**Kick-off: delivery and reception robot**

Restaurants and hotels want one indoor robot that carries dishes at mealtimes and greets guests between them. For deliveries it takes two trays and a dish bin. At reception its back is closed and it shows advertising. We plan 4,000 a year.

**Work**
- Payload 30 kg: 10 kg on each tray, 10 kg in the bin.
- At least 1 m/s, laden. Ramps to 5 degrees, door sills to 6 mm, lift gaps to 30 mm.
- It must turn round in a 520 mm aisle. Height at most 1.25 m, so that guests see over it.
- Two people lift it: at most 42 kg with trays and bin, unladen.
- 9 hours on a charge; recharged within 5 hours.

**Safety**
- After a press on the stop button it halts within 1 m from full speed, laden or empty, on wet or dry floors and ramps.
- Without power it may not roll down a ramp faster than 0.3 m/s, yet staff must be able to push it away.
- A slap on the stop button is 100 N.
- It must watch at least 220 degrees around it at shin height.

**What it must fit**
- Trays: four M5 screws each, on 196 x 28 mm, centred 505 and 755 mm above the floor. The load lies 97 mm behind the mounting face.
- Our charging dock: two spring fingers, 89 and 120 mm above the floor, which may meet the robot 50 mm off centre.
- An 18.5 inch upright advertising screen (outline 255 x 430 mm) and a 10.1 inch touchscreen, which a standing guest can use.

**Care**
- Indoors, wiped daily. Spilled drinks must not reach the electrics.
- The closed back opens by hand. Battery and small wheels are changed without taking the outer covers off.

Processes and suppliers are open.

---

**What the ramp and the aisle ask**

With trays and bin I budget 38 kg, so 68 kg laden.

- Climbing 5 degrees: 68 x 9.81 x sin 5° = 58 N, plus about 13 N of rolling drag at 2%: 71 N.
- Starting there at 0.5 m/s² adds 34 N: 105 N.
- A stop at 0.7 m/s² takes 48 N on the level and 48 + 58 = 106 N down the ramp.
- Turning in a 520 mm aisle leaves 260 mm from the turning centre to the furthest corner. The drive wheels therefore stand in the middle of a round base.

**The main choices**

| Question | Taken | Weighed | Why it loses |
|---|---|---|---|
| Drive | two hub motors | geared motors inboard | the tyres leave 270 mm; the 140 mm battery leaves 65 mm a side, already filled by arm, damper and cage |
| Load on the tyres | arms linked to the rear caster | sprung wheels alone | with the same springs they press with 74 N at any payload; on a wet floor, at friction 0.3, that brakes with 22 N, and 48 is needed |
| | | rigid wheels and casters | front casters on a 6 mm sill lift the drive wheels by 3.4 mm |
| Lidar | slot between base and body | on the head | at 1.1 m it misses feet and chair legs |
| Battery exit | downward | rearward | the rear caster's bridge stands there |
| Column | two channels with cross members | load-bearing skin | plastic would creep under the trays, and couldn't come off for service |

**Keeping weight on the driven wheels**

Both swing arms lead forward 92 mm from one bar to the axles. Two rocker arms trail from the same bar to the rear caster, whose tread is 77 mm behind it when the robot runs forward. Each newton on that caster therefore puts 77/92 = 0.84 N on the tyres. I estimate 210 N there laden, so the tyres carry about 250 N. This is still to be weighed.

The dampers move 5 mm each way, 47 mm from the pivot. That gives 9.8 mm at the wheel, enough for the sill.

The bar is 10 mm 42CrMo4. If one tyre takes all 250 N, it sees 23 N m and 118 MPa in shear; the cross holes roughly double that locally. The 4 mm spring pin in that arm then takes 2.3 kN per shear plane, against 5.6 kN.

**Torque and stopping**

The 140 mm wheels turn at 859 degrees/s, which is 1.05 m/s. The worst start asks 105/2 x 0.07 = 3.7 N m of each motor, rated 4.5 and 13 at peak. The hub's two ball bearings carry 125 N, with ratings in kilonewtons.

Shorting the motor phases brakes without power. At full speed, however, two shorted motors would drag with about 255 x 1.05 = 268 N, more than the tyres can hold. So the stop button first makes the driver ramp down at 0.7 m/s², which takes 1.05²/1.4 = 0.79 m. A full speed of 1.2 m/s and a stop at 1 m/s² would ask 68 N on the level, and while it brakes on a wet floor the tyres give 67 N; 48 N leaves a margin. On a dry ramp 106 N faces 124 N. About 2 s after the press a timer drops relays that short the phases. A switch behind the right hatch opens the short, so that a dead robot can be pushed.

If the driver failed, the robot would run 2.1 m before that timer acts. So a monitor on the brake board, apart from the driver, reads the wheels' speed from the phases and drops the relays if they haven't lost 0.06 m/s 0.15 s after the press: a proper stop takes off 0.1 m/s in that time, coasting with a dead driver only 0.03. By then it has run 0.16 m. On a wet level floor 67 N brakes 68 kg from 1.05 to 0.26 m/s in 0.52 m, and the motors' fading drag takes another 68 x 0.26/255 = 0.07 m: 0.75 m in all.

From rest, a 6 mm sill asks more than the tyres' grip. The robot therefore waits half a metre before each sill on its map until the way across is clear; starting at 0.5 m/s², it meets the sill at 0.7 m/s.

**A gap all round for the lidar**

The lidar hangs in the slot near the front. The neck behind it starts about 130 degrees off straight ahead on either side, so the view is some 260 degrees. Four 14 mm steel posts, two inside the neck and two behind it, carry the body. In a stop down the ramp, about 45 kg above them pushes with 70 N, or 17 N each. Over 197 mm that bends a post with 1.7 N m: 6 MPa.

**Trays, screens and a slapped button**

Tray loads act 182 and 154 mm behind the uprights: 98 x 0.336 = 33 N m, or 16.5 N m each. A 40 x 20 mm channel sees about 4 MPa; 6063-T6 yields near 170. Its 6 mm web and 8 mm flanges are there for M5 threads.

The cross members work harder. With the load 110 mm behind the web, each upper tray screw pulls 98 x 110/28/2 = 193 N, 17 mm from the bent leg. With half the 50 mm height working, less the screw's 7.1 mm hole, that is 122 MPa in 3 mm 5052-H32, which yields near 190.

The head frame takes the slap 128 mm behind its screws: 12.8 N m. The nearer leg takes 80% of it, 322 N on each of its two screws, which press on the 3 mm sheet with 322/(5 x 3) = 21 MPa. The frame's top bends with 80 N x 45 mm = 3.6 N m on the 60 mm of sheet beside the button's hole: 40 MPa, again of 190.

**Pieces and how they are made**

| Pieces | Material | Process and what it asks |
|---|---|---|
| Base plate, upper deck, bridges, pivot brackets, cage, strap, battery door, damper blocks, gussets, rocker arms | steel S235, 2 to 12 mm | laser, some bent; zinc; keeps weight low |
| Uprights | aluminium 6063-T6 | extruded, one section for both |
| Cross members, head frame, screen carrier, lidar plate, small brackets | aluminium 5052-H32 | laser, most bent |
| Swing arms | aluminium A380 | die cast; draft, then reamed and broached |
| Anti-roll bar; posts | 42CrMo4; 11SMnPb30 | turned; bar ground |
| Springs | spring steel | coiled |
| Outer shells, inner shell, bin well | ABS, mostly 3 mm | injection moulded; draft, hidden gates |
| Screen bezels | PC-ABS | injection moulded |
| Light guides, sensor disc | PC | injection moulded |
| Camera windows | acrylic | laser |
| Microphone boots | EPDM | moulded |
| Dock contacts | brass C260 | cut, rolled, nickel-plated |
| Battery pads | foam | die cut |
| Own circuit boards | FR4 | etched |

At 4,000 a year moulds pay. Thermoformed skins would need bosses, laps and ribs glued in.

Motors, driver, casters, dampers, battery, sensors, screens, computer and switches are bought.

**Power and cables**

The pack holds 25.2 V x 25.6 Ah = 645 Wh; at 70 W that is 9.2 h. At 7.3 A it charges in 3.5 h, plus the taper. The dock strips are 130 mm wide, so a finger 50 mm off centre still lands.

Motor leads hang free beside the battery and flex with the arms. The long looms climb in saddles on the screen carrier.

**Assembly and service**

1. Bridge, battery strap and driver go on the base plate.
2. The wheel arms, built up on their bar, go on as one axle; then casters, cage with boards, posts, battery.
3. Skirts, deck, upper deck with body floor, lidar.
4. Column, screen carrier and head frame; then collar, front shell, head cover and screens.
5. Bin well, inner shell, hatches and rear cover.

Battery door and casters unscrew from below. The rear cover pulls off with its four ball studs, and the trays then screw on through the inner shell.

**Check against the brief**

| Target | Verdict |
|---|---|
| 30 kg payload | met in the tray members and column; bin well and sill shocks to be tested |
| 1 m/s, 5 degree ramp | met on torque, 1.05 m/s; on a wet ramp about 75 N of grip faces 71 N, to be tested, but a start at 0.5 m/s² asks 105 N: the stronger springs named below must allow for it, or the start be gentler |
| 6 mm sill, 30 mm gap | to be tested with a run-up; **missed from rest**: some 207 N on the front casters asks 207 x 16.2/19 = 176 N, more than the 150 N of dry grip |
| 520 mm aisle | met with the back closed: the bumper sweeps a 466 mm circle; with trays to be tested |
| 1.25 m high | met: about 1.1 m |
| 42 kg | 38 kg by budget; to be weighed again with wheel brakes and more battery |
| 9 h; 5 h recharge | 9.2 h by sum, little margin and not enough for holding brakes; recharge 3.5 h plus taper; both to be tested |
| Stop in 1 m | on the level 0.79 m by sum, and 0.75 m on a wet floor if the driver fails, both to be tested; the empty robot's grip is still to be worked out; **missed on a wet ramp**, and on any ramp once it creeps on |
| 0.3 m/s without power | met by sum: 58/255 = 0.23 m/s |
| Pushed by staff | to be tested, with the switch opened |
| 100 N slap | met in the head frame; head cover to be tested |
| 220 degree view | met: about 260 |
| Trays, dock, screens | met: M5 mounts on 196 x 28 mm at 505 and 755 mm; strips at 89 and 120 mm, reaching 65 mm either side; room for the 255 x 430 mm panel; touchscreen 1.03 m up, tilted 45 degrees |
| Spills, daily wiping | to be tested, also with the users' cleaners on ABS and PC; an upstand laps the seam above the bin well, and its screws are sealed; **open**: on the head, the six microphone ports and the 0.3 mm gap round the camera's eye let drinks in; the ports need waterproof membranes and the gap a seal, not drawn yet |
| Hand-opened back; battery and casters | battery and casters met; the pull of the cover's catches to be tested |

The weak spots come from my trade-offs, and must be mended:

- Braking takes weight off the rear caster and so off the tyres. By estimate they then give 124 N dry and 67 N wet. On a wet ramp that faces a 58 N pull, so the robot slides on for metres.
- For the wet ramp, stronger damper springs must press the tyres down harder, and ramps be taken more slowly, so that a gentler stop there still ends within 1 m. Both have to be worked out for a wet ramp, with the rear caster still on the floor when the robot brakes empty.
- From rest it doesn't get over a 6 mm sill: if it is stopped right at one, in spite of its wait, staff must pull it back. The stronger springs, which also take weight off the front casters, have to be worked out for this too.
- There is no holding brake, so it creeps, even after a press on the stop button. Each drive wheel needs a spring-applied brake that staff hold off by hand while pushing, and the battery must hold more to feed the two: 645 Wh over 9 h leaves them only 1.7 W; room for brakes and cells is still to be found.
- The chest hides the floor close ahead from the upper depth camera, and the lower one looks upward, so a low object there goes unseen. Distance sensors low in the front skirt must watch that strip and keep the robot from driving into it. Their number, field and tilt have to be worked out.

None of this, nor the sealing of the head, is in the model that follows yet, and all of it holds up its release.

design.py (build123d, millimetres) builds the pieces and their assembly, and ends with product, the parts list, where each made piece names the folder of its shop programs. Its other words: bodies: what moves as one, the first standing still; joins: how the copies of a body hold; joints: a tree, each at 0 in the pose drawn; after: joints that move first; holds_by: the pair that keeps a setting, or hand, or load; loose: taken away before the rest moves; stops: copies that meet at the end of a range; loops: pins that close a linkage; rolls: how it runs on the floor; springs: their two ends; cables: drawn only; order: each copy with the way it comes from, and how far; show: about six seconds of the product at work; along: threaded on before the wire is fixed; flexes: a piece that bends as the hinge; carries: the load of its use; yearly: how many are made in a year; spec: the ratings, loads, sizes and flows of such a product; turn: leaves its place by turning; drives: what moves each axis; tools: tool points with their payload. Part 1 of 4:

FILE: design.py
"""Delivery and reception robot, with its rear cover fitted. X forward, Y to its left, origin under the drive axle."""

import math
from bisect import bisect
from functools import cache
from itertools import accumulate

from build123d import *


# ---- Skin ----
WALL = 3
CORNER_R = WALL / 2  # where the walls of a moulding meet
GAP = 0.2  # between two shells; skirt and body are parted upright at the side to leave their moulds
LEVEL_GAP = 1  # the level seams at the neck and over the well take up the tall mouldings' tolerance and warming
# Sections of the laps behind the seams: distance past the edge, depth under the skin
TONGUE, BEZEL_TONGUE = [(-2.2, 3.3), (6, 3.9), (6, 5), (-2.2, 5.2)], [(-10, 0.1), (5, 0.45), (5, 1.6), (-10, 2.1)]
GATE_TONGUE, GATE_TONGUE_W = [(-5, 2), (0, 2), (0, 3.3), (4, 3.3), (4, 5.7), (-2, 5.7), (-5, 3)], 16
LAP_L, UPSTAND_H = 5, 9
HALF_LAP, LAP_REBATE = [(-3, 1.7), (LAP_L, 1.85), (LAP_L, 2.8), (-3, 2.9)], [(-1, 1.45), (LAP_L + 0.5, 1.6), (LAP_L + 0.5, 5), (-1, 5)]
SKIRT_LAP_Z, COLLAR_LAP_Z = (60, 146), ((206, 229), (287, 329))
LINER_RIBS, RIB_H = (435, 560, 640, 715, 845), 9
# Level sections of the body: z, x of the widest line, half width, front x, rear x, fullness across, at the front, at the rear
BODY = [(180, 0, 212, 214, -210, 2, 2, 2), (250, 0, 212, 217, -209, 2, 2, 2), (320, 0, 209, 215, -207, 2.05, 2, 2),
        (400, 16, 201, 208, -198, 2.35, 2, 2), (500, 41, 191, 200, -184, 2.8, 2.05, 2.1), (620, 60, 181, 195, -166, 3.1, 2.15, 2.3),
        (740, 73, 172, 195, -152, 3.2, 2.25, 2.5), (840, 77, 164, 199, -141, 3.4, 2.35, 2.7), (910, 73, 157, 205, -131, 3.8, 2.6, 2.8),
        (980, 62, 150, 213, -124, 4.3, 3.4, 3), (1060, 48, 143, 220, -117, 4.5, 3.6, 3.2), (1130, 38, 137, 226, -111, 4.5, 3.6, 3.3)]
# The crown of the head: x, shoulder z, top z, fullness
CROWN = [(-150, 1080, 1124, 2.5), (-70, 1034, 1090, 2.5), (-10, 1014, 1089, 2.5), (36, 1017, 1102, 2.5), (90, 1020, 1099, 3.2), (200, 1020, 1088, 3.4)]
# The rear cover's sections: z, x of the widest line, half width, rear x, fullness across and at the rear
COVER = [(280, 10, 214, -262, 2, 2), (330, 14, 207, -191, 2.05, 2.05), (380, 26, 200, -121, 2.4, 2.2), (430, 40, 195, -72, 2.9, 2.4),
         (490, 52, 189, -37, 3.6, 2.5), (580, 65, 181, -15, 4.5, 2.6), (700, 80, 172, -3, 5.2, 2.6), (800, 86, 164, 5, 5.5, 2.6),
         (860, 86, 160, 5, 5.4, 2.6), (910, 84, 154, -5, 5, 2.6), (950, 78, 150, -28, 4.6, 2.7), (985, 68, 146, -69, 4.4, 2.9),
         (1015, 58, 143, -102, 4.4, 3.1), (1035, 53, 141, -114, 4.4, 3.2), (1070, 46, 139, -115, 4.4, 3.2)]
SCOOP_FLOOR = [(480, -52), (580, -16), (660, 0), (740, 11), (825, 20), (935, 28)]  # the long hollow in the cover's back: z, x
SCOOP_HALF, SCOOP_TOP = 88, 938
# The edge of the outer shells, from the back of the collar up to the tail of the head: x, z, width of the dark trim, the trim's slope, depth of the inner shell
SEAM = [(-225, 294, 11, 1.1, 20), (-145, 300, 11, 1.1, 20), (-65, 317, 11, 1.15, 20), (-22, 330, 10, 1.2, 20), (2, 342, 9, 1.2, 20),
        (19, 361, 8, 1.1, 20), (31, 390, 8, 1.1, 22), (45, 447, 8, 1.1, 25), (66, 580, 8, 1.1, 28), (78, 670, 8, 1.1, 29),
        (86, 765, 8, 1.1, 28), (88, 850, 8, 1.1, 26), (85, 905, 8, 1.1, 25), (77, 950, 9, 1.2, 27), (62, 986, 12, 1.5, 31),
        (40, 1009, 16, 1.9, 36), (0, 1027, 17, 1.9, 38), (-55, 1040, 17, 1.6, 37), (-95, 1051, 16, 1.3, 35), (-135, 1068, 15, 1.1, 32)]
BEZEL_EDGE = [(250, 378), (212, 380), (190, 386), (172, 402), (162, 430), (158, 480), (157, 600), (156, 740), (157, 860), (159, 915),
              (157, 955), (148, 985), (130, 1014), (105, 1043), (74, 1074), (40, 1108), (15, 1133)]
NECK_SEAM = ((70, 950), (140, 1004))  # the head cover is a moulding of its own
BEZEL_FOOT, CHIN_Z = 380.7, 866  # the display bezel's lower edge, and where it meets the face bezel
BEZEL_ENDS = [(BEZEL_FOOT, -1), (CHIN_Z - GAP, 1)]  # the display bezel's: z, and the way out of it
FACE_TILT = 45
FACE_CENTRE = (136, 0, 1031)
HEAD_FLAT_Z, HEAD_STEP_X = 1071, 7
# The stepped lower edge of the body and upper edge of the base: x where the step starts and ends, z in front and behind
BODY_STEP = (-16, -72, 202, 229)
DECK_STEP = (-8, -64, 161, 215)
SKIRT_STEP = (-14, -74, 149, 203)
SKIRT_DIP = (-112, -172, 203, 171)
SKIRT_R, SKIRT_LEAN, SKIRT_FOOT, SKIRT_CURL = 217, 0.055, 25, 31  # the radius at the top of the curl, and its loss a mm of height
BASE_X = -3  # the axis of the skirt
BUMPER, BUMPER_Z = 19, (66, 87)
GATE_PAD = (2.8, 8, 2.5)  # inside the front skirt's lower edge: the gate is under it, and faces the floor
DECK_CHAMFER, FLOOR_CHAMFER = 10, 6
WEDGE_FOOT, WEDGE_NOSE = (-40, 176), (62, 98)  # corners of the neck behind the lidar slot
HATCH_L, HATCH_H, HATCH_R, HATCH_Z = 96, 49, 18, 258
DISC_AT, DISC_D, DISC_T = (-48, 0), 84, 1.6
DISC_PEG, DISC_PEG_Y = (1.8, 1.8), -40  # it drops into a notch in the head cover, and so sets the ports over the microphones
STOP_AT, PANEL_HOLE = (-18, 70), 16.5
WINDOW_W, WINDOW_H, DISPLAY_Z = 232, 412, 646  # round the 18.5 inch screen
GLASS_T, GLASS_LAP, BOND = 1.5, 7, 0.1
GLASS_ROOM, TAPE_T, LEDGE_T = 1, 1, 2.1  # the panes lie on foam tape, with room all round for the bezels to shrink and grow
GLASS_SEAT = GLASS_T + TAPE_T
FACE_RIM, FACE_PLATE = 2.5, GLASS_SEAT + LEDGE_T
FACE_SPRUE_Z, FACE_SPRUE_HOLE = 969, 6  # the face bezel's sprue is drilled out under the glass's tape
CHIN_CAMERA_AT, CHIN_CAMERA_TILT = (191, 0, 927), -57  # the middle of its window, and the way it looks
FOOT_CAMERA_AT, FOOT_CAMERA_TILT = (215, 0, 129), 35
CAMERA_WINDOW, CAMERA_OPENING = (84, 20, 1.5), (79, 11)  # the opening clears the cameras' field of 87 x 58 degrees
CONTACT_Z, CONTACT_R, CONTACT_H, CONTACT_T, CONTACT_ARC = (89, 120), 216, 13, 1.5, 35
LIGHT = [(-197, 171), (-193, 177), (-186, 178), (-177, 179), (-169, 183), (-162, 191), (-154, 194), (-143, 194.5), (-133, 195)]  # its upper edge: x, z
LIGHT_ANGLE, LIGHT_BOARD_R, LIGHT_BOARD_Z, LIGHT_BOARD, LIGHT_SCREW, LIGHT_WALL = 144, 184, 190, (64, 18), 26, 2.2
WELL_R, WELL_HALF, WELL_FRONT, WELL_FLOOR, WELL_TOP = 174, 138, -12, 252, 410  # under the rear cover

# ---- Chassis ----
PLATE_Z, PLATE_T, PLATE_R, PLATE_NOSE = 34, 5, 196, 219
PLATE_TOP = PLATE_Z + PLATE_T
WHEEL_D, WHEEL_W, WHEEL_Y = 140, 44, 157
AXLE_D, AXLE_FLATS, AXLE_BORE = 16, 14, 9.5
# Linked suspension: both swing arms lead forward from one bar, and the rear caster trails behind it on two rocker arms, so that the tyres take their share of any payload.
PIVOT, PIVOT_D, BUSH_D = (-92, 60), 10, 12  # x, z
ARM_Y, ARM_W = 119, 22
ROCKER_Y, ROCKER_T, ROCKER_R, ROCKER_TAIL, BRIDGE_T = 38, 12, 10, (-134, 58), 5  # the tail's lower corner: x, z
FORK = ARM_W / 2 + 2.8
BAR_D, BAR_L, BAR_CHAMFER = PIVOT_D - 0.04, 278, 0.6  # all four arms are pinned to it: it keeps the wheels in line, and gives 5500 N m/rad against roll
BAR_PINS = [side * y for y in (ARM_Y, ROCKER_Y) for side in (1, -1)]
SPRING_PIN_D, SPRING_PIN_L, SPRING_PIN_WALL, SPRING_PIN_CHAMFER, SPRING_PIN_SLOT = 4, 20, 0.8, 0.75, 0.48  # ISO 8752
DOWEL, DOWEL_ROOM = (3, 8), 3.1
AXLE_SHOULDER = ARM_Y + ARM_W / 2 - WHEEL_Y
AXLE_END = AXLE_SHOULDER - ARM_W - 10
HUB_BEARINGS = {"inboard": (20, 37, -22, -13), "outboard": (15, 32, 9, 18)}  # 6904 and 6002: bore, outside, from, to
SHOCK_X, SHOCK_Z, SHOCK_Y, SHOCK_L, SHOCK_STROKE = -45, PIVOT[1], 102, 100, 5
SHOCK_TOP, DAMPER_BLOCK, BLOCK_SCREW = (SHOCK_X, SHOCK_Z + SHOCK_L), (44, 18, 8), 14
ARM_EYES = [(*PIVOT, 10.5), (0, WHEEL_D / 2, 13.4), (SHOCK_X, SHOCK_Z, 6.5)]  # x, z, radius
ARM_GATE = WHEEL_D / 2 + 13.7
SPRING_D, SPRING_WIRE, SPRING_COILS, SPRING_FREE, SPRING_FITTED, SPRING_SEAT = 24, 2, 6, 63, 52, 25
DAMPER_EYE = (12, 11.6)  # 16.7 across its corners: the preload nut, 16.9 inside its thread, passes over it
CASTERS = [(-150, 0), (152, 49), (152, -49)]
CASTER_H, CASTER_D, CASTER_TRAIL, CASTER_PLATE, CASTER_HOLES = 70, 50, 19, (60, 60, 2.5), 48
CASTER_ROOM = (50, 47)  # radius in the base plate: at the rear one, which rocks, and at the front pair
CASTER_AXLE = (-CASTER_TRAIL, 0, CASTER_D / 2 - CASTER_H)
BATTERY, BATTERY_X, DOOR = (150, 140, 99), -3, (164, 168, 3)
PAD, PAD_T, PAD_GAP = (76, 122, 6), (3, 9), (2, 6)  # under and over the pack; the door squeezes each by a third
BATTERY_Z = PLATE_Z + PAD_GAP[0]
STRAP_Z = BATTERY_Z + BATTERY[2] + PAD_GAP[1]
STRAP_FRONT = BATTERY_X + BATTERY[0] / 2 + 1
CONNECTOR_AT, CONNECTOR, CONNECTOR_NOSE = (50, 19), (22, 10), (18, 9)  # in the strap's top: the pack plugs itself in as it is pushed up
DRIVER, DRIVER_X = (90, 124, 28), -17
CAGE_TOP, CAGE_Y = 183, 88
POSTS, POST_D = [(32, 90), (32, -90), (-125, 100), (-125, -100)], 14
UPPER_Z, UPPER_T, UPPER_R = 236, 5, 200
UPPER_TOP = UPPER_Z + UPPER_T
GUSSET_T, LIDAR_HOLE, LIDAR_PLATE_T, LIDAR_PLUG_X = 4, 69, 3, -12
POST_L, POST_THREAD, POST_DRILL = UPPER_Z - PLATE_TOP, 16, 21
LIDAR_X, SPEAKER_AT, PORT_Y, PORT_Z, PORT_PITCH, PEG_X = 146, (68, 154), 180, 262, 34, 38
HATCH_GATE, HATCH_GATE_D = (PEG_X, PORT_Y - 6, PORT_Z), 2.6  # the hatch is filled through a round spine in one peg, whose tip stands free behind the grommet
BUTTON_AT = (120, 138, BODY_STEP[2] - FLOOR_CHAMFER - 1)  # the power button is in the ceiling of the lidar slot, on the left
LEAD_HOLES, LEAD_HOLE, CATCH_HOLE = [(62, 116), (62, -116)], 18, 12  # for the speakers' leads

# ---- Column and head ----
UPRIGHT_X, UPRIGHT_Y, UPRIGHT, UPRIGHT_TOP = 110, 115, (40, 20, 6, 8), 985  # middle x, outer y; depth, width, web, flange
CARRIER_X, CARRIER_T = 130, 3
CARRIER_FACE = CARRIER_X + CARRIER_T
PANEL, PANEL_X = (11, 255, 430), 153
TIES, TIE_H, TIE_X = (590, 880), (44, 20), 147  # bars across the front shell's opening
MEMBERS = [(505, 38), (755, 66), (890, 66)]  # z and rear x; the lower two carry the trays
TRAY_MOUNTS, TRAY_MOUNT_L, TRAY_REACH = (98, 14), 16, 110  # y and z each way from a member's middle; the load lies so far behind it
HEAD_FRAME_Z = 1037
STUDS = [(125, 462), (-125, 462), (105, 820), (-105, 820)]  # the rear cover's catches: y, z
FAN_SCREWS = [(a * 20, b * 20) for a in (1, -1) for b in (1, -1)]
TOUCHSCREEN = (228.6, 143, 5)
ANTENNAS, SPRUE_Z, SPRUE_HOLE = [(-10, -65), (-26, -65)], 690, 10
FISHEYE_AT, FISHEYE_TILT, FISHEYE_SEAL = (-12, 0, 990.9), -106, (16, 22, 1.5)  # on the inner shell's outside, and square to it: it looks at the upper tray
FISHEYE_COLLAR = 0.8 * FISHEYE_SEAL[2]  # the nut draws it so near to the shell
LINER_FLOAT, LINER_WASHER = 3, (5.3, 15, 2)  # the middle cross member locates the inner shell; at the other two its holes are so much wider, under thick washers
PCB_T, STANDOFF_L, MIC_STANDOFF_L = 1.6, 8, 25
POWER_BOARD, POWER_AT = (100, 92), (-40, 36)
CONTROL_BOARD, CONTROL_AT = (100, 64), (-40, -48)
POWER_PLUGS = {"battery": (43, 22), "motor bus": (43, -1), "dock": (-12, 21), "charger": (-28, 21), "computer": (43, -19), "display": (43, -31),
               "amplifier": (33, -40), "stop": (22, -40), "key": (10, -39), "link": (-14, -40), "brake": (-9, -9), "quick stop": (-43, -22)}
CONTROL_PLUGS = {"link": (-14, 26), "CAN": (43, 15), "computer": (43, 0), "button": (43, -14), "left light": (-43, 12), "right light": (-43, -12)}
BRAKE_BOARD, BRAKE_Z = (112, 58), 103  # upright before the battery strap
BRAKE_PLUGS = {"driver": (35, 21), "motor": (47.5, 4), "coils": (-21.5, 22.5), "freewheel": (0, 20)}
LIGHT_PLUG, MIC_PLUG = (0, -4), (30, 30)  # x and y; radius and angle
MIC_BOARD, MIC_R, MIC_SCREW_R, MIC_PORT = (76, 22), 33, 26, 2
BOOT_H, BOOT_MOUTH = 6.5, 3  # the disc squeezes it by 0.7; its mouth is wider than the port, for the head cover's play
MODULES = {"Computer": ((102, 146), 662), "Display driver": ((100, 60), 430), "Audio amplifier": ((70, 46), 822)}  # width and height, z
MODULE_PARTS = {  # size, x, y
    "Computer": {"processor": ((30, 30, 3), 0, 0), "fan": ((8, 8, 6), -46, 0),
                 **{name: ((14, 13, 14), 20 * k - 30, -66) for k, name in enumerate(("supply", "display", "controller", "lower camera"))},
                 **{name: ((8, 12, 9), 46, 16 * k - 16) for k, name in enumerate(("lidar", "service", "sound"))},
                 **{name: ((10, 8, 9), 12.5 * k - 37.5, 68) for k, name in enumerate((
                     "upper camera", "microphones", "fisheye camera", "positioning camera", "antenna 2", "antenna 1", "touchscreen"))}},
    "Display driver": {"scaler": ((18, 18, 2), 0, 0), "panel": ((24, 6, 6), 0, 26), "video": ((15, 10, 6), -22, 24), "supply": ((9, 10, 9), -30, -24)},
    "Audio amplifier": {"cooler": ((20, 16, 10), 0, 0), "supply": ((7, 10, 8), -31, 8), "left speaker": ((7, 10, 8), -31, -8),
                        "sound": ((7, 10, 8), 31, -8), "right speaker": ((7, 10, 8), 31, 8)}}
DRIVER_SOCKETS = {"left sensors": 52, "left phases": 35, "quick stop": 17, "motor bus": 0, "CAN": -17, "right phases": -35, "right sensors": -52}  # y
CAMERA_SOCKET, PANEL_PLUG_Z, LEAD_Y = 37, 515, 79  # the motors' leads run forward at LEAD_Y
LOOM_Y, LOOM_X, SADDLE_Z, SADDLE_HOLE = 86, (107, 113, 119), (500, 750), 4.8  # three cables run up either side of the carrier
LUG_W, LUG_SEAT, STUD_STEM = 14, 6, 30  # a lug lies on its plate for so far past the screw
BOSS_D, PILOT, PILOT_DEPTH = 7.5, 3.5, 34  # for thread-forming screws 4.2
WASHER_T = 0.8  # nylon, seals the screws in the well's floor
CLEAR = {3: 3.4, 4: 4.5, 5: 5.5, 6: 6.6}
STANDOFF_HOLE, MOUNT_HOLE, CLINCH_HOLE, DRIVER_WAY = 4.2, 7.1, {4: 5.4, 5: 6.4}, 10

UP, DOWN = (Align.CENTER, Align.CENTER, Align.MIN), (Align.CENTER, Align.CENTER, Align.MAX)
SIDES = (1, -1)


def both(*points):
    """Points (x, y) and their twins on the right."""
    return [(x, side * y) for x, y in points for side in SIDES]


def pairs(*points):
    """Points (y, z) and their twins on the right."""
    return [(side * y, z) for y, z in points for side in SIDES]


def corners(size, at=(0, 0), inset=4):
    return [(at[0] + a * (size[0] / 2 - inset), at[1] + b * (size[1] / 2 - inset)) for a in SIDES for b in SIDES]


def polar(radius, angle, at=(0, 0)):
    return at[0] + radius * math.cos(math.radians(angle)), at[1] + radius * math.sin(math.radians(angle))


def looking(at, tilt):
    """A plane that faces forward, tilted up by so much; its x runs across the robot."""
    return Plane(at, (0, 1, 0), (math.cos(math.radians(tilt)), 0, math.sin(math.radians(tilt))))


FACE_PLANE, FISHEYE_PLANE = looking(FACE_CENTRE, FACE_TILT), looking(FISHEYE_AT, FISHEYE_TILT)
CHIN_PLANE, FOOT_PLANE = looking(CHIN_CAMERA_AT, CHIN_CAMERA_TILT), looking(FOOT_CAMERA_AT, FOOT_CAMERA_TILT)
CAMERA, CHIN_CAMERA_BACK, FOOT_CAMERA_BACK = (90, 25, 25), 29, 30  # the depth camera, and how far its back lies behind the window

# ---- Where the screws stand ----
# All are driven from inside or below
FRONT_LUGS = [(199, 0), *both((102, 152))]
REAR_LUGS = both((-165, 84), (-106, 152))
ROCKER_SCREWS, FRONT_BRIDGE_FEET = both((-106, ROCKER_Y), (-126, ROCKER_Y)), both((135, 114), (157, 114))
CASTER_SCREWS = [p for at in CASTERS for p in corners((CASTER_HOLES, CASTER_HOLES), at, 0)]
PIVOT_FEET, PIVOT_DOWELS = both((PIVOT[0] - 10, ARM_Y), (PIVOT[0] + 10, ARM_Y)), both((PIVOT[0], ARM_Y))
CAGE_FEET, STRAP_FEET = both((SHOCK_X - 20, CAGE_Y + 14), (SHOCK_X + 20, CAGE_Y + 14)), both((-92, 50), (83, 12))
DOOR_SCREWS, BLOCK_SCREWS = both((BATTERY_X - 58, 78), (BATTERY_X + 58, 78)), [(SHOCK_X + side * BLOCK_SCREW, SHOCK_TOP[1]) for side in SIDES]
DRIVER_SCREWS = corners((DRIVER[0] - 20, DRIVER[1] + 8), (DRIVER_X, 0), 0)
FOOT_BRACKET_SCREWS, CHIN_BRACKET_SCREWS = both((132, 9)), pairs((18, 905))
BASE_STANDOFFS = corners(POWER_BOARD, POWER_AT) + corners(CONTROL_BOARD, CONTROL_AT)
BRAKE_STANDOFFS = corners(BRAKE_BOARD, (0, BRAKE_Z))
DECK_BOSSES, FLOOR_BOSSES = both((2, 104), (-148, 42)), both((162, 72), (-128, 138))
COLLAR_LUGS, SHELL_LUGS = both((-178, 60), (-88, 165)), both((186, 30))
WELL_FEET = both((-42, 100), (-130, 62))
WELL_SPRUE, WELL_SPRUE_D = (-80, 0), 4.8  # its stub ends over the upper deck's window
LIDAR_SCREWS, LIDAR_FEET = [polar(26, a, (LIDAR_X, 0)) for a in (0, 120, 240)], both((118, 40))
SPEAKER_SCREWS = both(*[(SPEAKER_AT[0] + d, SPEAKER_AT[1]) for d in (-20, 20)])
PORT_FEET = both((-37, PORT_Y - 16), (37, PORT_Y - 16))
GUSSET_FEET, GUSSET_Z = both((UPRIGHT_X - 24, UPRIGHT_Y + 15), (UPRIGHT_X + 24, UPRIGHT_Y + 15)), (262, 300, 338)
MEMBER_Z = [z + d for z, _ in MEMBERS for d in (-14, 14)]
HEAD_FRAME_SCREW_Z = (940, 972)
CARRIER_SCREWS = pairs(*[(UPRIGHT_Y - 12, z) for z in (375, 630, 800, 956)])
LOW_BOSSES, TIE_BOSSES, TIE_SLOT = pairs((134, 345)), pairs((75, TIES[0]), (50, TIES[1])), 7  # the upper screws ride in upright slots
SHELL_BOSSES = LOW_BOSSES + TIE_BOSSES
BEZEL_BOSSES, FACE_BOSSES = pairs((133, 470), (133, 830)), pairs((126, 915), (126, 985))
PANEL_SCREWS, SADDLES = pairs((75, 545), (75, 790)), pairs(*[(LOOM_Y, z) for z in SADDLE_Z])
MODULE_STANDOFFS = [p for size, z in MODULES.values() for p in corners(size, (0, z))]
HEAD_BOSSES = both((-42, 98), (2, 52))
TOP_CAMERA_SCREWS = both((DISC_AT[0] - 6, 9))
CAMERA_SCREWS = [(-22.5, 0), (22.5, 0)]
MIC_STANDOFFS = [polar(MIC_SCREW_R, a, DISC_AT) for a in (90, 210, 330)]
LINER_SCREWS = [(x, side * 70, z + d) for (z, x), rows in zip(MEMBERS, ((-14, 14), (-14, 14), (14,))) for d in rows for side in SIDES]
MEMBER_MOUNTS = pairs(*[(TRAY_MOUNTS[0], way * TRAY_MOUNTS[1]) for way in SIDES])
TRAY_SEATS = [(x, y, z + d) for z, x in MEMBERS[:2] for y, d in MEMBER_MOUNTS]

# ---- Bent sheet: the plane of the section, the corners of its middle line, the thickness ----
CROSS, LENGTHWISE = Plane.YZ, Plane.XZ


def hat(half, foot, top, thickness, at=0):
    """A hat section on the base plate: its inner half width and inner top."""
    low, high, leg = PLATE_TOP + thickness / 2, top + thickness / 2, half + thickness / 2
    return [(at - foot, low), (at - leg, low), (at - leg, high), (at + leg, high), (at + leg, low), (at + foot, low)], thickness


def leg_to(plane, back, along, value, beyond):
    """Where the middle of a 2 mm leg behind a camera meets x or z = value, and the leg's end."""
    middle, way = plane.origin - plane.z_dir * (back + 1), plane.y_dir
    knee = middle + way * ((value - tuple(middle)[along]) / tuple(way)[along])
    return [(p.X, p.Z) for p in (knee, middle + way * beyond)]


FOOT_LEG, CHIN_LEG = leg_to(FOOT_PLANE, FOOT_CAMERA_BACK, 0, 198, 12), leg_to(CHIN_PLANE, CHIN_CAMERA_BACK, 0, CARRIER_FACE + 1, 12)
SECTIONS = {
    "front bridge": (CROSS, *hat(100, 124, CASTER_H, 3)),
    "battery strap": (LENGTHWISE, *hat(BATTERY[0] / 2 + 1, BATTERY[0] / 2 + 20, STRAP_Z, 2, BATTERY_X)),
    "cage": (CROSS, *hat(CAGE_Y - 3, CAGE_Y + 21, CAGE_TOP - 3, 3)),
    "pivot bracket": (CROSS, [(-FORK, PIVOT[1] + 11), (-FORK, PLATE_TOP + 1.5), (FORK, PLATE_TOP + 1.5), (FORK, PIVOT[1] + 11)], 3),
    "foot camera bracket": (LENGTHWISE, [(124, CASTER_H + 4), (FOOT_LEG[0][0], CASTER_H + 4), *FOOT_LEG], 2),
    "chin camera bracket": (LENGTHWISE, [(CHIN_LEG[0][0], 897), *CHIN_LEG], 2),
    "gusset": (CROSS, [(UPRIGHT_Y + 24, UPPER_TOP + GUSSET_T / 2), (UPRIGHT_Y + GUSSET_T / 2, UPPER_TOP + GUSSET_T / 2), (UPRIGHT_Y + GUSSET_T / 2, 350)], GUSSET_T),
    "port bracket": (CROSS, [(PORT_Y - 24, UPPER_TOP + 1), (PORT_Y - 1, UPPER_TOP + 1), (PORT_Y - 1, 282)], 2),
    "head frame": (CROSS, [(-UPRIGHT_Y - 1.5, 928), (-UPRIGHT_Y - 1.5, HEAD_FRAME_Z + 1.5), (UPRIGHT_Y + 1.5, HEAD_FRAME_Z + 1.5), (UPRIGHT_Y + 1.5, 928)], 3),
    **{name: (Plane.XY, [(UPRIGHT_X + 14, -UPRIGHT_Y - 1.5), (x + 1.5, -UPRIGHT_Y - 1.5), (x + 1.5, UPRIGHT_Y + 1.5), (UPRIGHT_X + 14, UPRIGHT_Y + 1.5)], 3)
       for name, (_, x) in zip(("deep cross member", "cross member"), MEMBERS)},
}


def curve(rows):
    """A fair curve through the rows of a table: gives the other columns at any value of the first."""
    xs, last = [r[0] for r in rows], len(rows) - 1
    steps = [b - a for a, b in zip(xs, xs[1:])]
    columns = []
    for ys in list(zip(*rows))[1:]:
        lower, right, bend = ([0.0] * (last + 1) for _ in range(3))
        for k in range(1, last):
            pivot = 2 * (steps[k - 1] + steps[k]) - steps[k - 1] * lower[k - 1]
            turn = (ys[k + 1] - ys[k]) / steps[k] - (ys[k] - ys[k - 1]) / steps[k - 1]
            lower[k], right[k] = steps[k] / pivot, (6 * turn - steps[k - 1] * right[k - 1]) / pivot
        for k in range(last - 1, 0, -1):
            bend[k] = right[k] - lower[k] * bend[k + 1]
        columns.append((ys, bend))

    @cache
    def at(x):
        k = min(max(bisect(xs, x) - 1, 0), last - 1)
        t = (x - xs[k]) / steps[k]
        a, b = (((1 - t) ** 3 - 1 + t) * steps[k] ** 2 / 6, (t ** 3 - t) * steps[k] ** 2 / 6)
        return [(1 - t) * ys[k] + t * ys[k + 1] + a * m[k] + b * m[k + 1] for ys, m in columns]
    return at


def by_length(rows):
    """A curve through rows that begin with x and z, by the length along it, and that length."""
    run = [0, *accumulate(math.dist(a[:2], b[:2]) for a, b in zip(rows, rows[1:]))]
    return curve([(s, *r) for s, r in zip(run, rows)]), run[-1]


def spaced(*stations):
    """Values from the first station to the last; each station is (value, step there)."""
    out = [stations[0][0]]
    while out[-1] < stations[-1][0]:
        k = bisect([s[0] for s in stations], out[-1]) - 1
        (a, p), (b, q) = stations[k], stations[k + 1]
        out.append(out[-1] + p + (q - p) * (out[-1] - a) / (b - a))
    return out


def ease(value, start, end):
    t = min(max((value - start) / (end - start), 0), 1)
    return t * t * (3 - 2 * t)


def blend(a, b, reach):
    """The greater of a and b, with the corner between them rounded."""
    return max(a, b) + (max(reach - abs(a - b), 0) / reach) ** 3 * reach / 6


body_at, crown_at, cover_at, scoop_at = curve(BODY), curve(CROWN), curve(COVER), curve(SCOOP_FLOOR)
(seam_at, SEAM_LENGTH), (bezel_at, BEZEL_LENGTH) = by_length(SEAM), by_length(BEZEL_EDGE)


def girth(x, y, z):
    """1 on the body's level section at z, less inside it."""
    mid, half, front, rear, across, fore, aft = body_at(z)
    return abs(y / half) ** across + (((x - mid) / (front - mid)) ** fore if x > mid else ((mid - x) / (mid - rear)) ** aft)


def beyond_body(x, y, z):
    """About how far a point lies outside the body's side."""
    power = 1 / body_at(z)[4]
    here = girth(x, y, z) ** power
    return (here - 1) / max(math.hypot(girth(x + 1, y, z) ** power - here, girth(x, abs(y) + 1, z) ** power - here), 0.003)


def beyond_head(x, y, z):
    """The body closed by its crown, with the flat for the sensor disc scooped out of it."""
    shoulder, top, fullness = crown_at(x)
    crown = (girth(x, y, z) + (max(z - shoulder, 0) / (top - shoulder)) ** fullness - 1) * 40
    step = x - HEAD_STEP_X + 14 * (y / 100) ** 4
    return blend(crown, z - HEAD_FLAT_Z - 1.1 * blend(step, 0, 16), 10)


def beyond_cover(x, y, z):
    """The rear cover: its sections, less the long hollow, and its foot cut back to a lip that follows the trim."""
    mid, half, rear, across, aft = cover_at(z)
    back = mid - (mid - rear) * max(1 - abs(y / half) ** across, 0) ** (1 / aft)
    floor = scoop_at(min(max(z, 480), 935))[0] - 1.1 * blend(abs(y) - SCOOP_HALF, 0, 14) - 2.2 * blend(z - SCOOP_TOP, 0, 12)
    sunk_x = x - (blend(back, floor, 22) - back) * ease(z, 480, 560)
    skin = (abs(y / half) ** across + (max(mid - sunk_x, 0) / (mid - rear)) ** aft - 1) * half / across
    rise = z - 307 - 44 * (max(x + 210, 0) / 210) ** 2.4
    lip = beyond_body(x, y, z) + 2.5 + (3.5 + 0.3 * rise) * ease(x, 10, -220) * ease(z, 600, 450) - 12 * ease(z, 350, 480)
    return blend(skin, lip, 5)


def meet(beyond, inside, outside):
    """Where the line between two points passes through a skin."""
    for _ in range(20):
        middle = [(p + q) / 2 for p, q in zip(inside, outside)]
        inside, outside = (middle, outside) if beyond(*middle) < 0 else (inside, middle)
    return Vector(*middle)


def fan(beyond, hub, toward, angles):
    """A section through a skin, from the right side over the direction `toward` (x, z) to the left."""
    ways = [(toward[0] * math.cos(a), math.sin(a), toward[1] * math.cos(a)) for a in map(math.radians, angles)]
    return [meet(beyond, hub, [h + 340 * w for h, w in zip(hub, way)]) for way in ways]


def cover_point(z, share):
    """The point of the rear cover at that share of its half width."""
    mid, half, rear, across, aft = cover_at(z)
    plain = Vector(mid - (mid - rear) * max(1 - abs(share) ** across, 0) ** (1 / aft), half * share, z)
    inside = Vector(mid + 12, -math.copysign(1, share) * blend(-abs(plain.Y), -0.8 * half, 30), z)
    return meet(beyond_cover, inside, plain + (plain - inside).normalized() * 5)


def span(reach, count):
    return [reach * (2 * k / (count - 1) - 1) for k in range(count)]


def seam_point(s, back=0.0):
    """The point of the seam at s, moved square to it toward the robot's open back."""
    (x, z, *_), (x2, z2, *_) = seam_at(s), seam_at(s + 0.1)
    length = math.hypot(x2 - x, z2 - z)
    return x - back * (z2 - z) / length, z + back * (x2 - x) / length


@cache
def net(name):
    """The sections of a skin, as rows of points, and the point that each row lies round."""
    if name == "front":
        hubs = [(body_at(z)[0] - 25, 0, z) for z in range(185, 1026, 30)]
        return [fan(beyond_head, hub, (1, 0), span(88, 37)) for hub in hubs], hubs
    if name == "collar":
        hubs = [(25, 0, z) for z in range(185, 366, 30)]
        return [fan(beyond_head, hub, (-1, 0), span(-88, 25)) for hub in hubs], hubs
    if name == "hatch":
        hubs = [(0, 100, HATCH_Z + z) for z in span(36, 5)]
        return [[Vector(x, meet(beyond_head, (-abs(x), 100, z), (-abs(x), 250, z)).Y, z) for x in span(-60, 9)] for _, _, z in hubs], hubs
    if name in ("head", "face"):
        turns, hub = (spaced((8, 4), (70, 3), (85, 1.6), (105, 1.6), (115, 2), (142, 1.5)), (22, 0, 925)) if name == "head" else (spaced((-32, 4), (100, 4)), (45, 0, 925))
        rows = [fan(beyond_head, hub, (math.cos(a), math.sin(a)), span(76 if name == "head" else 66, 53)) for a in map(math.radians, turns)]
        return rows, [hub] * len(rows)
    if name == "cover":
        heights = spaced((296, 4), (365, 5), (430, 16), (520, 24), (830, 24), (925, 4), (965, 4), (1000, 7), (1058, 7))
        return [[cover_point(z, math.sin(math.radians(a))) for a in span(-90, 65)] for z in heights], [(cover_at(z)[0] + 45, 0, z) for z in heights]
    stations = spaced((0, 5), (50, 7), (120, 12), (200, 8), (290, 8), (400, 14)) if name == "rim" else spaced((280, 14), (400, 30), (760, 30), (900, 11), (1030, 11), (SEAM_LENGTH - 50, 4), (SEAM_LENGTH - 4, 4))
    rows = []
    for s in stations:
        x, z, _, slope, depth = seam_at(s)
        across = [(body_at(z)[1] + 7) * math.sin(t) / math.sin(0.9) for t in span(-0.9, 47)]
        backs = [seam_point(s, depth * math.tanh(slope * (-beyond_body(x, y, z) - 0.3) / depth)) for y in across]
        rows.append([Vector(bx, y, bz) for y, (bx, bz) in zip(across, backs)])
    return rows, [(x, 0, z) for x, z in (seam_point(s, -60) for s in stations)]


@cache
def sunk(name, depth):
    """A skin's surface, so far under its outside."""
    rows, out = net(name)[0], []
    for i, row in enumerate(rows):
        out.append([])
        for j, point in enumerate(row):
            along = rows[min(i + 1, len(rows) - 1)][j] - rows[max(i - 1, 0)][j]
            across = row[min(j + 1, len(row) - 1)] - row[max(j - 1, 0)]
            out[-1].append(point - across.cross(along).normalized() * depth)
    return surface(name, out)


def surface(name, rows):
    if name == "cover":
        return Face.make_surface_from_array_of_points(rows, tol=0.03, min_deg=3, max_deg=3)
    return Shell.make_loft([Wire([Edge.make_spline(row, parameters=list(range(len(row))))]) for row in rows]).faces()[0]


def between(outer, inner):
    sides = [Face.make_surface_from_curves(a, b) for a, b in zip(outer.edges(), inner.edges())]
    return Solid(Shell([outer, inner, *sides])).fix()


@cache
def shell(name, outer=0, inner=WALL):
    """The wall between two depths under a skin."""
    return between(sunk(name, outer), sunk(name, inner))


@cache
def filled(name, depth=WALL / 2):
    """The room under a skin, from that depth inward: bosses and ribs are cut off to it."""
    rows, hubs = net(name)
    return between(sunk(name, depth), surface(name, [[Vector(hub) + (p - Vector(hub)) * 0.05 for p in row[::2]] for row, hub in zip(rows, hubs)]))


def outline(points, *corners):
    """A side view: a fair curve through points, closed by straight lines over the corners."""
    with BuildSketch(mode=Mode.PRIVATE) as view:
        with BuildLine():
            for k in range(0, len(points) - 1, 7):
                Spline(points[k:k + 8])
            Polyline(points[-1], *corners, points[0])
        make_face()
    return view.sketch


@cache
def behind_seam(back=0.0, trim=False):
    stations = [SEAM_LENGTH * k / 98 for k in range(99)]
    points = [seam_point(s, back + trim * seam_at(s)[2]) for s in stations]
    return outline(points, (-300, points[-1][1] + 20), (-300, points[0][1] - 4))


@cache
def before_bezel(ahead=0.0):
    points = []
    for k in range(57):
        (x, z), (x2, z2) = bezel_at(BEZEL_LENGTH * k / 56), bezel_at(BEZEL_LENGTH * k / 56 + 0.1)
        points.append((x + ahead * (z2 - z) * 10, z - ahead * (x2 - x) * 10))
    return outline(points, (points[-1][0], 1200), (300, 1200), (300, points[0][1]))


def stepped(steps, rise=0.0, shift=0.0, floor=-50):
    """A side view of all that lies under an edge with S-shaped steps in it."""
    with BuildSketch(mode=Mode.PRIVATE) as view:
        with BuildLine():
            here = start = (300, steps[0][2] + rise)
            for x0, x1, z0, z1 in steps:
                a, b, pull = (x0 + shift, z0 + rise), (x1 + shift, z1 + rise), (x1 - x0) / 3
                Line(here, a)
                Bezier(a, (a[0] + pull, a[1]), (b[0] - pull, b[1]), b)
                here = b
            Polyline(here, (-300, here[1]), (-300, floor), (300, floor), start)
        make_face()
    return view.sketch


def area(*corners):
    with BuildSketch(mode=Mode.PRIVATE) as view:
        with BuildLine():
            Polyline(*corners, close=True)
        make_face()
    return view.sketch


def window(x0, x1, z0, z1):
    return area((x0, z0), (x1, z0), (x1, z1), (x0, z1))


def under_neck(rise=0.0):
    (x0, z0), (x1, z1) = NECK_SEAM
    return area((-300, 100), (300, 100), (300, z1 + rise), (x1, z1 + rise), (x0, z0 + rise), (-300, z0 + rise))


def hatch_outline(grow=0.0):
    with BuildSketch(mode=Mode.PRIVATE) as view:
        with Locations((0, HATCH_Z)):
            RectangleRounded(HATCH_L + 2 * grow, HATCH_H + 2 * grow, HATCH_R + grow)
    return view.sketch


def across(view, reach=300):
    """A side view drawn right across the robot."""
    return Compound([Solid.extrude(Plane.XZ.offset(-reach) * f, (0, -2 * reach, 0)) for f in view.faces()])


def skirt_radius(z):
    return SKIRT_R - SKIRT_LEAN * (z - SKIRT_FOOT - SKIRT_CURL)


def bumper(angle):
    """How far the bumper stands out at that angle from the front."""
    return BUMPER * max(math.cos(math.radians(angle)), 0) ** 2


def skirt_line(depth, bulge):
    """The skirt's upright section, so far under its outside, where the bumper stands out by bulge: the curl and the corners above it."""
    knee, tuck = SKIRT_FOOT + SKIRT_CURL, math.radians(66)
    radius = SKIRT_CURL / (math.sin(tuck)) - depth
    centre = SKIRT_R + bulge - depth - radius
    end = math.asin((SKIRT_CURL - 0.9 * depth) / radius)
    curl = [(centre + radius * math.cos(a), knee - radius * math.sin(a)) for a in (end, end / 2, 0)]
    drop = depth * bulge / 48
    return curl, [(skirt_radius(BUMPER_Z[0]) + bulge - depth, BUMPER_Z[0] - drop), (skirt_radius(BUMPER_Z[1]) - depth, BUMPER_Z[1] - drop), (skirt_radius(225) - depth, 225)]


def skirt_section(outer, inner, bulge):
    (curl, side), (curl2, side2) = skirt_line(outer, bulge), skirt_line(inner, bulge)
    corners = [curl[-1], *side, *side2[::-1], curl2[-1]]
    return Wire([Edge.make_three_point_arc(*curl), *map(Edge.make_line, corners, corners[1:]), Edge.make_three_point_arc(*curl2[::-1]), Edge.make_line(curl2[0], curl[0])])


def upright(angle):
    """The plane through the robot's axis at that angle from the front."""
    x = Vector(math.cos(math.radians(angle)), math.sin(math.radians(angle)))
    return Plane((BASE_X, 0, 0), x, x.cross(Vector(0, 0, 1)))


def skirt_angles(front):
    return range(-90, 91, 10) if front else range(90, 271, 10)


@cache
def skirt_wall(front, outer=0, inner=WALL):
    return Solid.make_loft([upright(a) * skirt_section(outer, inner, bumper(a)) for a in skirt_angles(front)])


@cache
def deck_body(depth):
    """The top of the base with its stepped, chamfered rim and the wedge-shaped neck."""
    top = DECK_STEP[3] - depth
    with BuildPart(mode=Mode.PRIVATE) as body:
        with Locations((BASE_X, 0, 130 - depth)):
            Cone(skirt_radius(130 - depth) - depth, skirt_radius(230 - depth) - depth, 100, align=UP)
        add(across(stepped([DECK_STEP], -depth, -depth / 2)), mode=Mode.INTERSECT)
        chamfer([e for e in body.edges() if e.bounding_box().min.Z > 150 and math.hypot(*tuple(e @ 0.5)[:2]) > 195], DECK_CHAMFER - 0.6 * depth)
        neck = wedge(-depth, 150, top)
        add(neck)
        flanks = Shell(neck.faces().sort_by(Axis.Z)[1:-1])
        fillet([e for e in body.edges() if flanks.distance_to(e @ 0.5) < 0.01 and abs((e % 0.5).Z) < 0.95], CORNER_R)
        if depth == WALL:  # behind the chamfer
            fillet([e for e in body.edges() if e.length > 3 * DECK_CHAMFER and (e @ 0.5).Z > 148 and math.hypot(*tuple(e @ 0.5)[:2]) > 194], 0.6 * WALL)
    return body.part


def wedge_plan(grow, z):
    with BuildSketch(Plane.XY.offset(z), mode=Mode.PRIVATE) as plan:
        with BuildLine():
            half = [(-90, -WEDGE_FOOT[1]), (WEDGE_FOOT[0], -WEDGE_FOOT[1]), (WEDGE_NOSE[0], -WEDGE_NOSE[1])]
            Polyline(*half, *[(x, -y) for x, y in half[::-1]], close=True)
        make_face()
        fillet(plan.vertices().group_by(Axis.X)[-1], 25)
        fillet(plan.vertices().group_by(Axis.X)[1], 30)
        if grow:
            offset(amount=grow, kind=Kind.INTERSECTION)
    return plan.sketch.face()


def wedge(grow, z0, z1):
    """The neck behind the lidar slot, with 2 degrees of draft."""
    return Solid.make_loft([wedge_plan(grow - 0.035 * (z - DECK_STEP[2]), z).outer_wire() for z in (z0, z1)], ruled=True)


@cache
def floor_body(depth):
    """The underside of the body, with its stepped, chamfered rim."""
    with BuildPart(mode=Mode.PRIVATE) as body:
        with Locations((2, 0, 180)):
            Cone(210.5 - depth, 212 - depth, 70 + depth, align=UP)
        add(across(stepped([BODY_STEP], depth - FLOOR_CHAMFER - 1, depth / 3 - 2)), mode=Mode.SUBTRACT)
        chamfer([e for e in body.edges() if e.bounding_box().max.Z < 235 and math.hypot(*tuple(e @ 0.5)[:2]) > 195], FLOOR_CHAMFER - 0.6 * depth)
    return body.part


# ---- Features of mouldings ----
def pointing(at, way):
    """A place whose z axis points that way."""
    return Location(Plane(at, z_dir=way))


def peg(at, way, diameter, length, draft=1):
    """A round post that grows thicker along its way."""
    return Solid.make_cone(diameter / 2, diameter / 2 + length * math.tan(math.radians(draft)), length, Plane(at, z_dir=way))


def rod(at, way, diameter, length):
    return Solid.make_cylinder(diameter / 2, length, Plane(at, z_dir=way))


def block(size, at):
    return Solid.make_box(*size, Plane(Vector(at) - Vector(size) / 2))


def pilot(at, way, depth, diameter=PILOT):
    """The cored hole for a thread-forming screw."""
    return peg(at, way, diameter, min(depth, PILOT_DEPTH), -0.55)


def screw_boss(at, way, length):
    """A boss from its end face to the skin so far away."""
    return peg(at, way, BOSS_D, length + 12) - pilot(at, way, length - 4.5)


def sprue_ring(floor):
    """A low ring on a wall's hidden side; the sprue stands in it and is drilled out blind, so that the wall stays shut."""
    point = Solid.make_cone(SPRUE_HOLE / 2, 0, 0.3 * SPRUE_HOLE, Plane(floor, z_dir=(-1, 0, 0)))
    return peg(floor + (2, 0, 0), (-1, 0, 0), SPRUE_HOLE + 3, 6.3) - rod(floor, (1, 0, 0), SPRUE_HOLE, 5) - point


def skin_x(y, z):
    return meet(beyond_head, (60, y, z), (260, y, z)).X


def pad(plane, sizes):
    """A loft through rounded rectangles (height over the plane, width, height, radius, shift)."""
    with BuildPart(mode=Mode.PRIVATE) as part:
        for over, width, height, radius, shift in sizes:
            with BuildSketch(plane.offset(over)):
                with Locations((0, shift)):
                    RectangleRounded(width, height, radius)
        loft(ruled=True)
    return part.part


def fork_lug(x, y, z, way, length):
    """A drafted tab along x with two ribs and an open slot for an M4 screw; it grows from the wall that lies that way."""
    with BuildPart(mode=Mode.PRIVATE) as lug:
        for along in (-7, length):
            with BuildSketch(Plane.YZ.offset(x + way * along)):
                with Locations((y, z + WALL / 2)):
                    Rectangle(LUG_W + 0.04 * along, WALL + 0.02 * (along - 4))
        loft()
        for side in SIDES:
            for along in (LUG_SEAT, length):
                height = 1.2 + 0.4 * (along - LUG_SEAT)
                with BuildSketch(Plane.YZ.offset(x + way * along)):
                    with Locations((y + side * 5.5, z + WALL / 2 + height / 2)):
                        Rectangle(1.2 + 0.02 * along, height)
            loft()
        with BuildSketch(Plane.XY.offset(z - 1)):
            with Locations((x, y)):
                Circle(CLEAR[4] / 2)
            Polygon(*[(x - way * back, y + way * side * (CLEAR[4] / 2 + 0.03 * back)) for back, side in ((0, -1), (0, 1), (8, 1), (8, -1))], align=None)
        extrude(amount=WALL + 2, dir=(0, 0, 1), mode=Mode.SUBTRACT)
    return lug.part


def opening(plane, depth, size, radius):
    """An opening in a sloping wall, from that depth outward. Its edge that lies in the mould's way is flared to the draw along x."""
    flare = plane.y_dir.X / plane.z_dir.X * 1.05
    return pad(plane, [(over - depth, size[0] + 0.06 * over, size[1] + abs(flare) * over, radius, flare * over / 2) for over in (0, depth + 2)])


def lap(section, way, edge):
    """A tongue or a rebate that points that way. edge: points of the seam, each with its way inward."""
    return Solid.make_loft([Wire.make_polygon([at + Vector(way) * past + inward * depth for past, depth in section]) for at, inward in edge])


def flank(side, points, depth=0):
    """An edge on the body's side, through points (x, z), so far under the skin."""
    under = lambda *point: beyond_body(*point) + depth
    return [(meet(under, (x, side * 20, z), (x, side * 250, z)), Vector(0, -side, 0)) for x, z in points]


def evenly(start, end, count):
    return [start + (end - start) * k / (count - 1) for k in range(count)]


def skirt_laps(section, more=0):
    heights = (SKIRT_LAP_Z[0] - more, SKIRT_LAP_Z[1] + more)
    return [lap(section, (1, 0, 0), [(Vector(BASE_X, side * skirt_radius(z), z), Vector(0, -side, 0)) for z in heights]) for side in SIDES]


def collar_laps(section, more=0):
    return [lap(section, (1, 0, 0), flank(side, [(0, z) for z in evenly(low - more, high + more, 4)])) for low, high in COLLAR_LAP_Z for side in SIDES]


def neck_laps(section, start, end):
    (x0, z0), (x1, z1) = NECK_SEAM
    return [lap(section, (0, 0, -1), flank(side, [(x, z0 + (z1 - z0) * (x - x0) / (x1 - x0)) for x in evenly(start, end, 6)])) for side in SIDES]


def bezel_tongues(*spans):
    """They stand inside the edge of the front shell's opening, between those heights."""
    edge_x = curve([(z, x - GAP) for x, z in map(bezel_at, range(150, 720, 10))])
    return [lap(BEZEL_TONGUE, (-1, 0, 0), flank(side, [(*edge_x(z), z) for z in evenly(*span, 6)], WALL)) for span in spans for side in SIDES]


@cache
def skirt_room(front):
    """The room inside a skirt, out to the middle of its wall."""
    def section(angle):
        curl, side = skirt_line(WALL / 2, bumper(angle))
        points = [curl[-1], *side, (5, side[-1][1]), (5, curl[0][1]), curl[0]]
        return upright(angle) * Wire([Edge.make_three_point_arc(*curl), *map(Edge.make_line, points, points[1:])])
    return Solid.make_loft([section(a) for a in skirt_angles(front)])


def skirt_view(front):
    return stepped([SKIRT_STEP, SKIRT_DIP]) & window(*((BASE_X + GAP / 2, 300) if front else (-300, BASE_X - GAP / 2)), 0, 300)

def camera_brow(depth):
    """The brow in the front skirt whose sloping face carries the lower camera's window."""
    rear = Plane.YZ.offset(190)
    with BuildPart(mode=Mode.PRIVATE) as brow:
        add(pad(rear, [(0, 112 - 2 * depth, 56 - 2 * depth, 14 - depth, 119), (36, 96 - 2 * depth, 28 - 2 * depth, 12 - depth, 130)]))
        split(bisect_by=FOOT_PLANE.offset(-depth), keep=Keep.BOTTOM)
        if depth == WALL:
            fillet(brow.faces().filter_by(FOOT_PLANE)[0].edges(), CORNER_R)
        else:
            split(bisect_by=Plane.YZ.offset(223.5 - depth), keep=Keep.BOTTOM)
    return brow.part


def window_seat(plane):
    """The rebate for a camera's window, and the opening under it."""
    width, height, thickness = CAMERA_WINDOW
    return [opening(plane, thickness + BOND, (width + 0.4, height + 0.4), 6.2), opening(plane, WALL + BOND, CAMERA_OPENING, 4)]


SKIRT_GATE = Vector(BASE_X + skirt_line(0, BUMPER)[0][0][0] - GATE_PAD[0] / 2, 0, SKIRT_FOOT)


def make_front_skirt():
    with BuildPart() as skirt:
        add(skirt_wall(True))
        add(across(skirt_view(True)), mode=Mode.INTERSECT)
        add(camera_brow(0) - skirt_room(True))
        fillet(skirt.edges(Select.NEW), CORNER_R)
        add(camera_brow(WALL), mode=Mode.SUBTRACT)
        fillet(skirt.edges(Select.NEW), CORNER_R)
        add([*window_seat(FOOT_PLANE), *skirt_laps(LAP_REBATE, 0.5)], mode=Mode.SUBTRACT)
        add([fork_lug(x, y, PLATE_Z - WALL, 1, 75) & skirt_room(True) for x, y in FRONT_LUGS])
        add(block(GATE_PAD, SKIRT_GATE + (0.1, 0, GATE_PAD[2] / 2)))
    return skirt.part


def contact_band(inner, outer, height, z, arc, draft=1):
    """A band round the back of the skirt, with rounded corners."""
    with BuildPart(mode=Mode.PRIVATE) as band:
        with BuildSketch(Plane.YZ.offset(-185)):
            with Locations((0, z)):
                RectangleRounded(2 * CONTACT_R * math.sin(math.radians(arc / 2)), height, min(height / 2 - 0.5, height - 12))
        extrude(amount=-40, taper=draft)
        with Locations((BASE_X, 0, z)):
            Cylinder(outer, 40, mode=Mode.INTERSECT)
            Cylinder(inner, 40, mode=Mode.SUBTRACT)
    return band.part


def make_rear_skirt():
    with BuildPart() as skirt:
        add(skirt_wall(False))
        add(across(skirt_view(False)), mode=Mode.INTERSECT)
        for z in CONTACT_Z:
            add(contact_band(skirt_radius(z) - 1.5, CONTACT_R + 1, 21, z, CONTACT_ARC + 6))
            add(contact_band(200, CONTACT_R - 2.6, 16, z, CONTACT_ARC + 4), mode=Mode.SUBTRACT)
            add(contact_band(CONTACT_R, 230, CONTACT_H - 0.5, z, CONTACT_ARC + 0.4, -1), mode=Mode.SUBTRACT)
            add(peg((BASE_X - CONTACT_R + 4, 0, z), (-1, 0, 0), 11, 2.5))
            add(rod((BASE_X - CONTACT_R + 5, 0, z), (-1, 0, 0), CLEAR[4], 8), mode=Mode.SUBTRACT)
        add([fork_lug(x, y, PLATE_Z - WALL, -1, 60) & skirt_room(False) for x, y in REAR_LUGS])
        add(skirt_laps(HALF_LAP))
    return skirt.part


def light_view(grow=0.0):
    return outline([(x - grow, z + grow) for x, z in LIGHT[:8]], (LIGHT[-1][0], LIGHT[-1][1] + grow), (LIGHT[-1][0], 160), (LIGHT[0][0] - grow, 160))


def deck_view():
    """What the deck's lower edge leaves free."""
    return stepped([SKIRT_STEP, SKIRT_DIP], GAP, GAP / 2) + light_view(GAP)


def light_board_place(side):
    """The board hangs under the deck with its lamps downward."""
    x, y = polar(LIGHT_BOARD_R, side * LIGHT_ANGLE, (BASE_X, 0))
    return Location((x, y, LIGHT_BOARD_Z)) * Rot(0, 0, side * LIGHT_ANGLE - 90) * Rot(0, 180, 0)


def make_deck():
    top = DECK_STEP[3]
    with BuildPart() as deck:
        add(deck_body(0))
        add(deck_body(WALL), mode=Mode.SUBTRACT)
        add(across(deck_view()), mode=Mode.SUBTRACT)
        with BuildSketch(Plane.XY.offset(top)):  # way for the looms, the boards and the posts
            with Locations((-28, 0)):
                RectangleRounded(152, 148, 16)
            with Locations((-43, 0)):
                RectangleRounded(122, 174, 10)
            with Locations(*POSTS):
                Circle(POST_D / 2 + 1)
        extrude(amount=-WALL, mode=Mode.SUBTRACT)
        for x, y in DECK_BOSSES:
            add(peg((x, y, UPPER_Z), (0, 0, -1), BOSS_D, UPPER_Z - top + 1) - pilot((x, y, UPPER_Z), (0, 0, -1), UPPER_Z - top))
        for place in [light_board_place(side) * Pos(d, 0, 0) for side in SIDES for d in (-LIGHT_SCREW, LIGHT_SCREW)]:
            add(peg(place.position, (0, 0, 1), 5.5, top - 1 - LIGHT_BOARD_Z) - pilot(place.position, (0, 0, 1), top - WALL - 1 - LIGHT_BOARD_Z, 2.45))
        for angle, edge, roof in ((20, 149, 159.5), (-20, 149, 159.5), (60, 149, 159.5), (-60, 149, 159.5), (115, 203, 213.5), (-115, 203, 213.5), (180, 171, 213.5)):
            inside = skirt_radius(edge) - WALL - GAP  # ribs that hold the skirts' upper edge
            side = [(inside - 9, edge - 7), (inside - 1.5, edge - 7), (inside, edge - 1), (inside, edge + 1), (inside + 1.2, edge + 1),
                    (skirt_radius(roof - 8) - 1.9, roof - 8), (skirt_radius(roof) - 10, roof), (inside - 12, roof)]
            add(Solid.make_loft([upright(angle) * Wire.make_polygon([(r, z, way * (1.05 - 0.01 * (roof - z))) for r, z in side]) for way in SIDES], ruled=True))
    return deck.part


def light_guide(side):
    """It fills the gap between the skirt's edge and the deck's, and narrows outward for draft."""
    edge, (x0, x1, z0, z1) = Edge.make_spline([Vector(x - BOND, z + BOND) for x, z in LIGHT[:8]]), SKIRT_DIP
    with BuildPart() as guide:
        for x, top, _ in [*[edge @ (0.03 + 0.97 * k / 24) for k in range(25)], (-140, 194.7, 0), (-137, 194.8, 0)]:
            low = z0 + (z1 - z0) * ease(x, x0, x1) + 1.5 * GAP
            section = ((LIGHT_WALL, low), (0, low + 0.12), (0, top - 0.12), (LIGHT_WALL, top))
            with BuildSketch(Plane.YZ.offset(x)):
                Polygon(*[(side * math.sqrt((skirt_radius(z) - depth) ** 2 - (x - BASE_X) ** 2), z) for depth, z in section][::side], align=None)
        loft()
    return guide.part


def make_left_light_guide():
    return light_guide(1)


def make_right_light_guide():
    return light_guide(-1)


def floor_opening():
    """Where the deck's neck and the posts come up through the body's floor."""
    with BuildPart(mode=Mode.PRIVATE) as way:
        with BuildSketch(Plane.XY.offset(185)):
            with Locations((2, 0)):
                Circle(174)
            with Locations((-60, 0)):
                Rectangle(400, 400, align=(Align.MIN, Align.CENTER), mode=Mode.SUBTRACT)
            add(wedge_plan(2, 0))
        extrude(amount=50)
    return way.part


def make_body_floor():
    low = BODY_STEP[2] - FLOOR_CHAMFER - 1
    with BuildPart() as floor:
        add(floor_body(0))
        add(floor_body(WALL), mode=Mode.SUBTRACT)
        add(across(stepped([BODY_STEP], -GAP, -GAP / 2)), mode=Mode.INTERSECT)
        add(floor_opening(), mode=Mode.SUBTRACT)
        with BuildSketch(Plane.XY.offset(low)):
            with Locations((LIDAR_X, 0)):
                Circle(26)
            with Locations(BUTTON_AT[:2]):
                Circle(PANEL_HOLE / 2)
            with Locations(*both(SPEAKER_AT)), GridLocations(8, 0, 6, 1):  # sound leaves into the slot
                SlotOverall(28, 3.5, rotation=90)
        extrude(amount=WALL, mode=Mode.SUBTRACT)
        for x, y in FLOOR_BOSSES:
            length = UPPER_Z - (low if x > 0 else BODY_STEP[3] - FLOOR_CHAMFER - 1) - 2
            add(peg((x, y, UPPER_Z), (0, 0, -1), BOSS_D, length))
            add(pilot((x, y, UPPER_Z), (0, 0, -1), length), mode=Mode.SUBTRACT)
    return floor.part


def front_view():
    return (window(GAP / 2, 300, BODY_STEP[2], 1100) - behind_seam(-GAP / 2) - before_bezel(-GAP) - hatch_outline(0.3)) & under_neck()


def ties():
    """Bars that join the front shell's two legs behind the display."""
    half = [(TIE_X, 133), (TIE_X + 6, 136), (TIE_X + 6, 170), (TIE_X + 16, 170), (TIE_X + 16, 134), (TIE_X + WALL, 130)]  # the ends step forward to the legs' edge
    plan = half + [(x, -y) for x, y in half[::-1]]
    return [Solid.make_loft([Wire.make_polygon([(x, y, z + way * (height / 2 + 0.015 * (x - TIE_X))) for x, y in plan]) for way in SIDES], ruled=True)
            for z, height in zip(TIES, TIE_H)]


def make_front_shell():
    with BuildPart() as part:
        add([shell("front"), *(Compound(ties()) & filled("front")).solids()])
        add(across(front_view()), mode=Mode.INTERSECT)
        add([*collar_laps(LAP_REBATE, 0.5), *neck_laps(LAP_REBATE, 70, 128)], mode=Mode.SUBTRACT)
        lugs = [fork_lug(x, y, UPPER_TOP, 1, 35) for x, y in SHELL_LUGS]
        bosses = [screw_boss((CARRIER_FACE, y, z), (1, 0, 0), skin_x(y, z) - CARRIER_FACE) for y, z in LOW_BOSSES]
        add(Compound([*lugs, *bosses]) & filled("front"))
        ends = [(CARRIER_FACE, y, z) for y, z in TIE_BOSSES]
        add([peg(at, (1, 0, 0), BOSS_D, TIE_X + 1 - at[0]) - pilot(at, (1, 0, 0), TIE_X - at[0]) for at in ends])
        add(rod((TIE_X - 1, 0, TIES[0]), (1, 0, 0), SPRUE_HOLE, 6), mode=Mode.SUBTRACT)  # the sprue is drilled out here
    return part.part


def collar_view():
    return window(-300, -GAP / 2, 100, 400) - behind_seam(-GAP / 2) - stepped([BODY_STEP]) - hatch_outline(0.3)
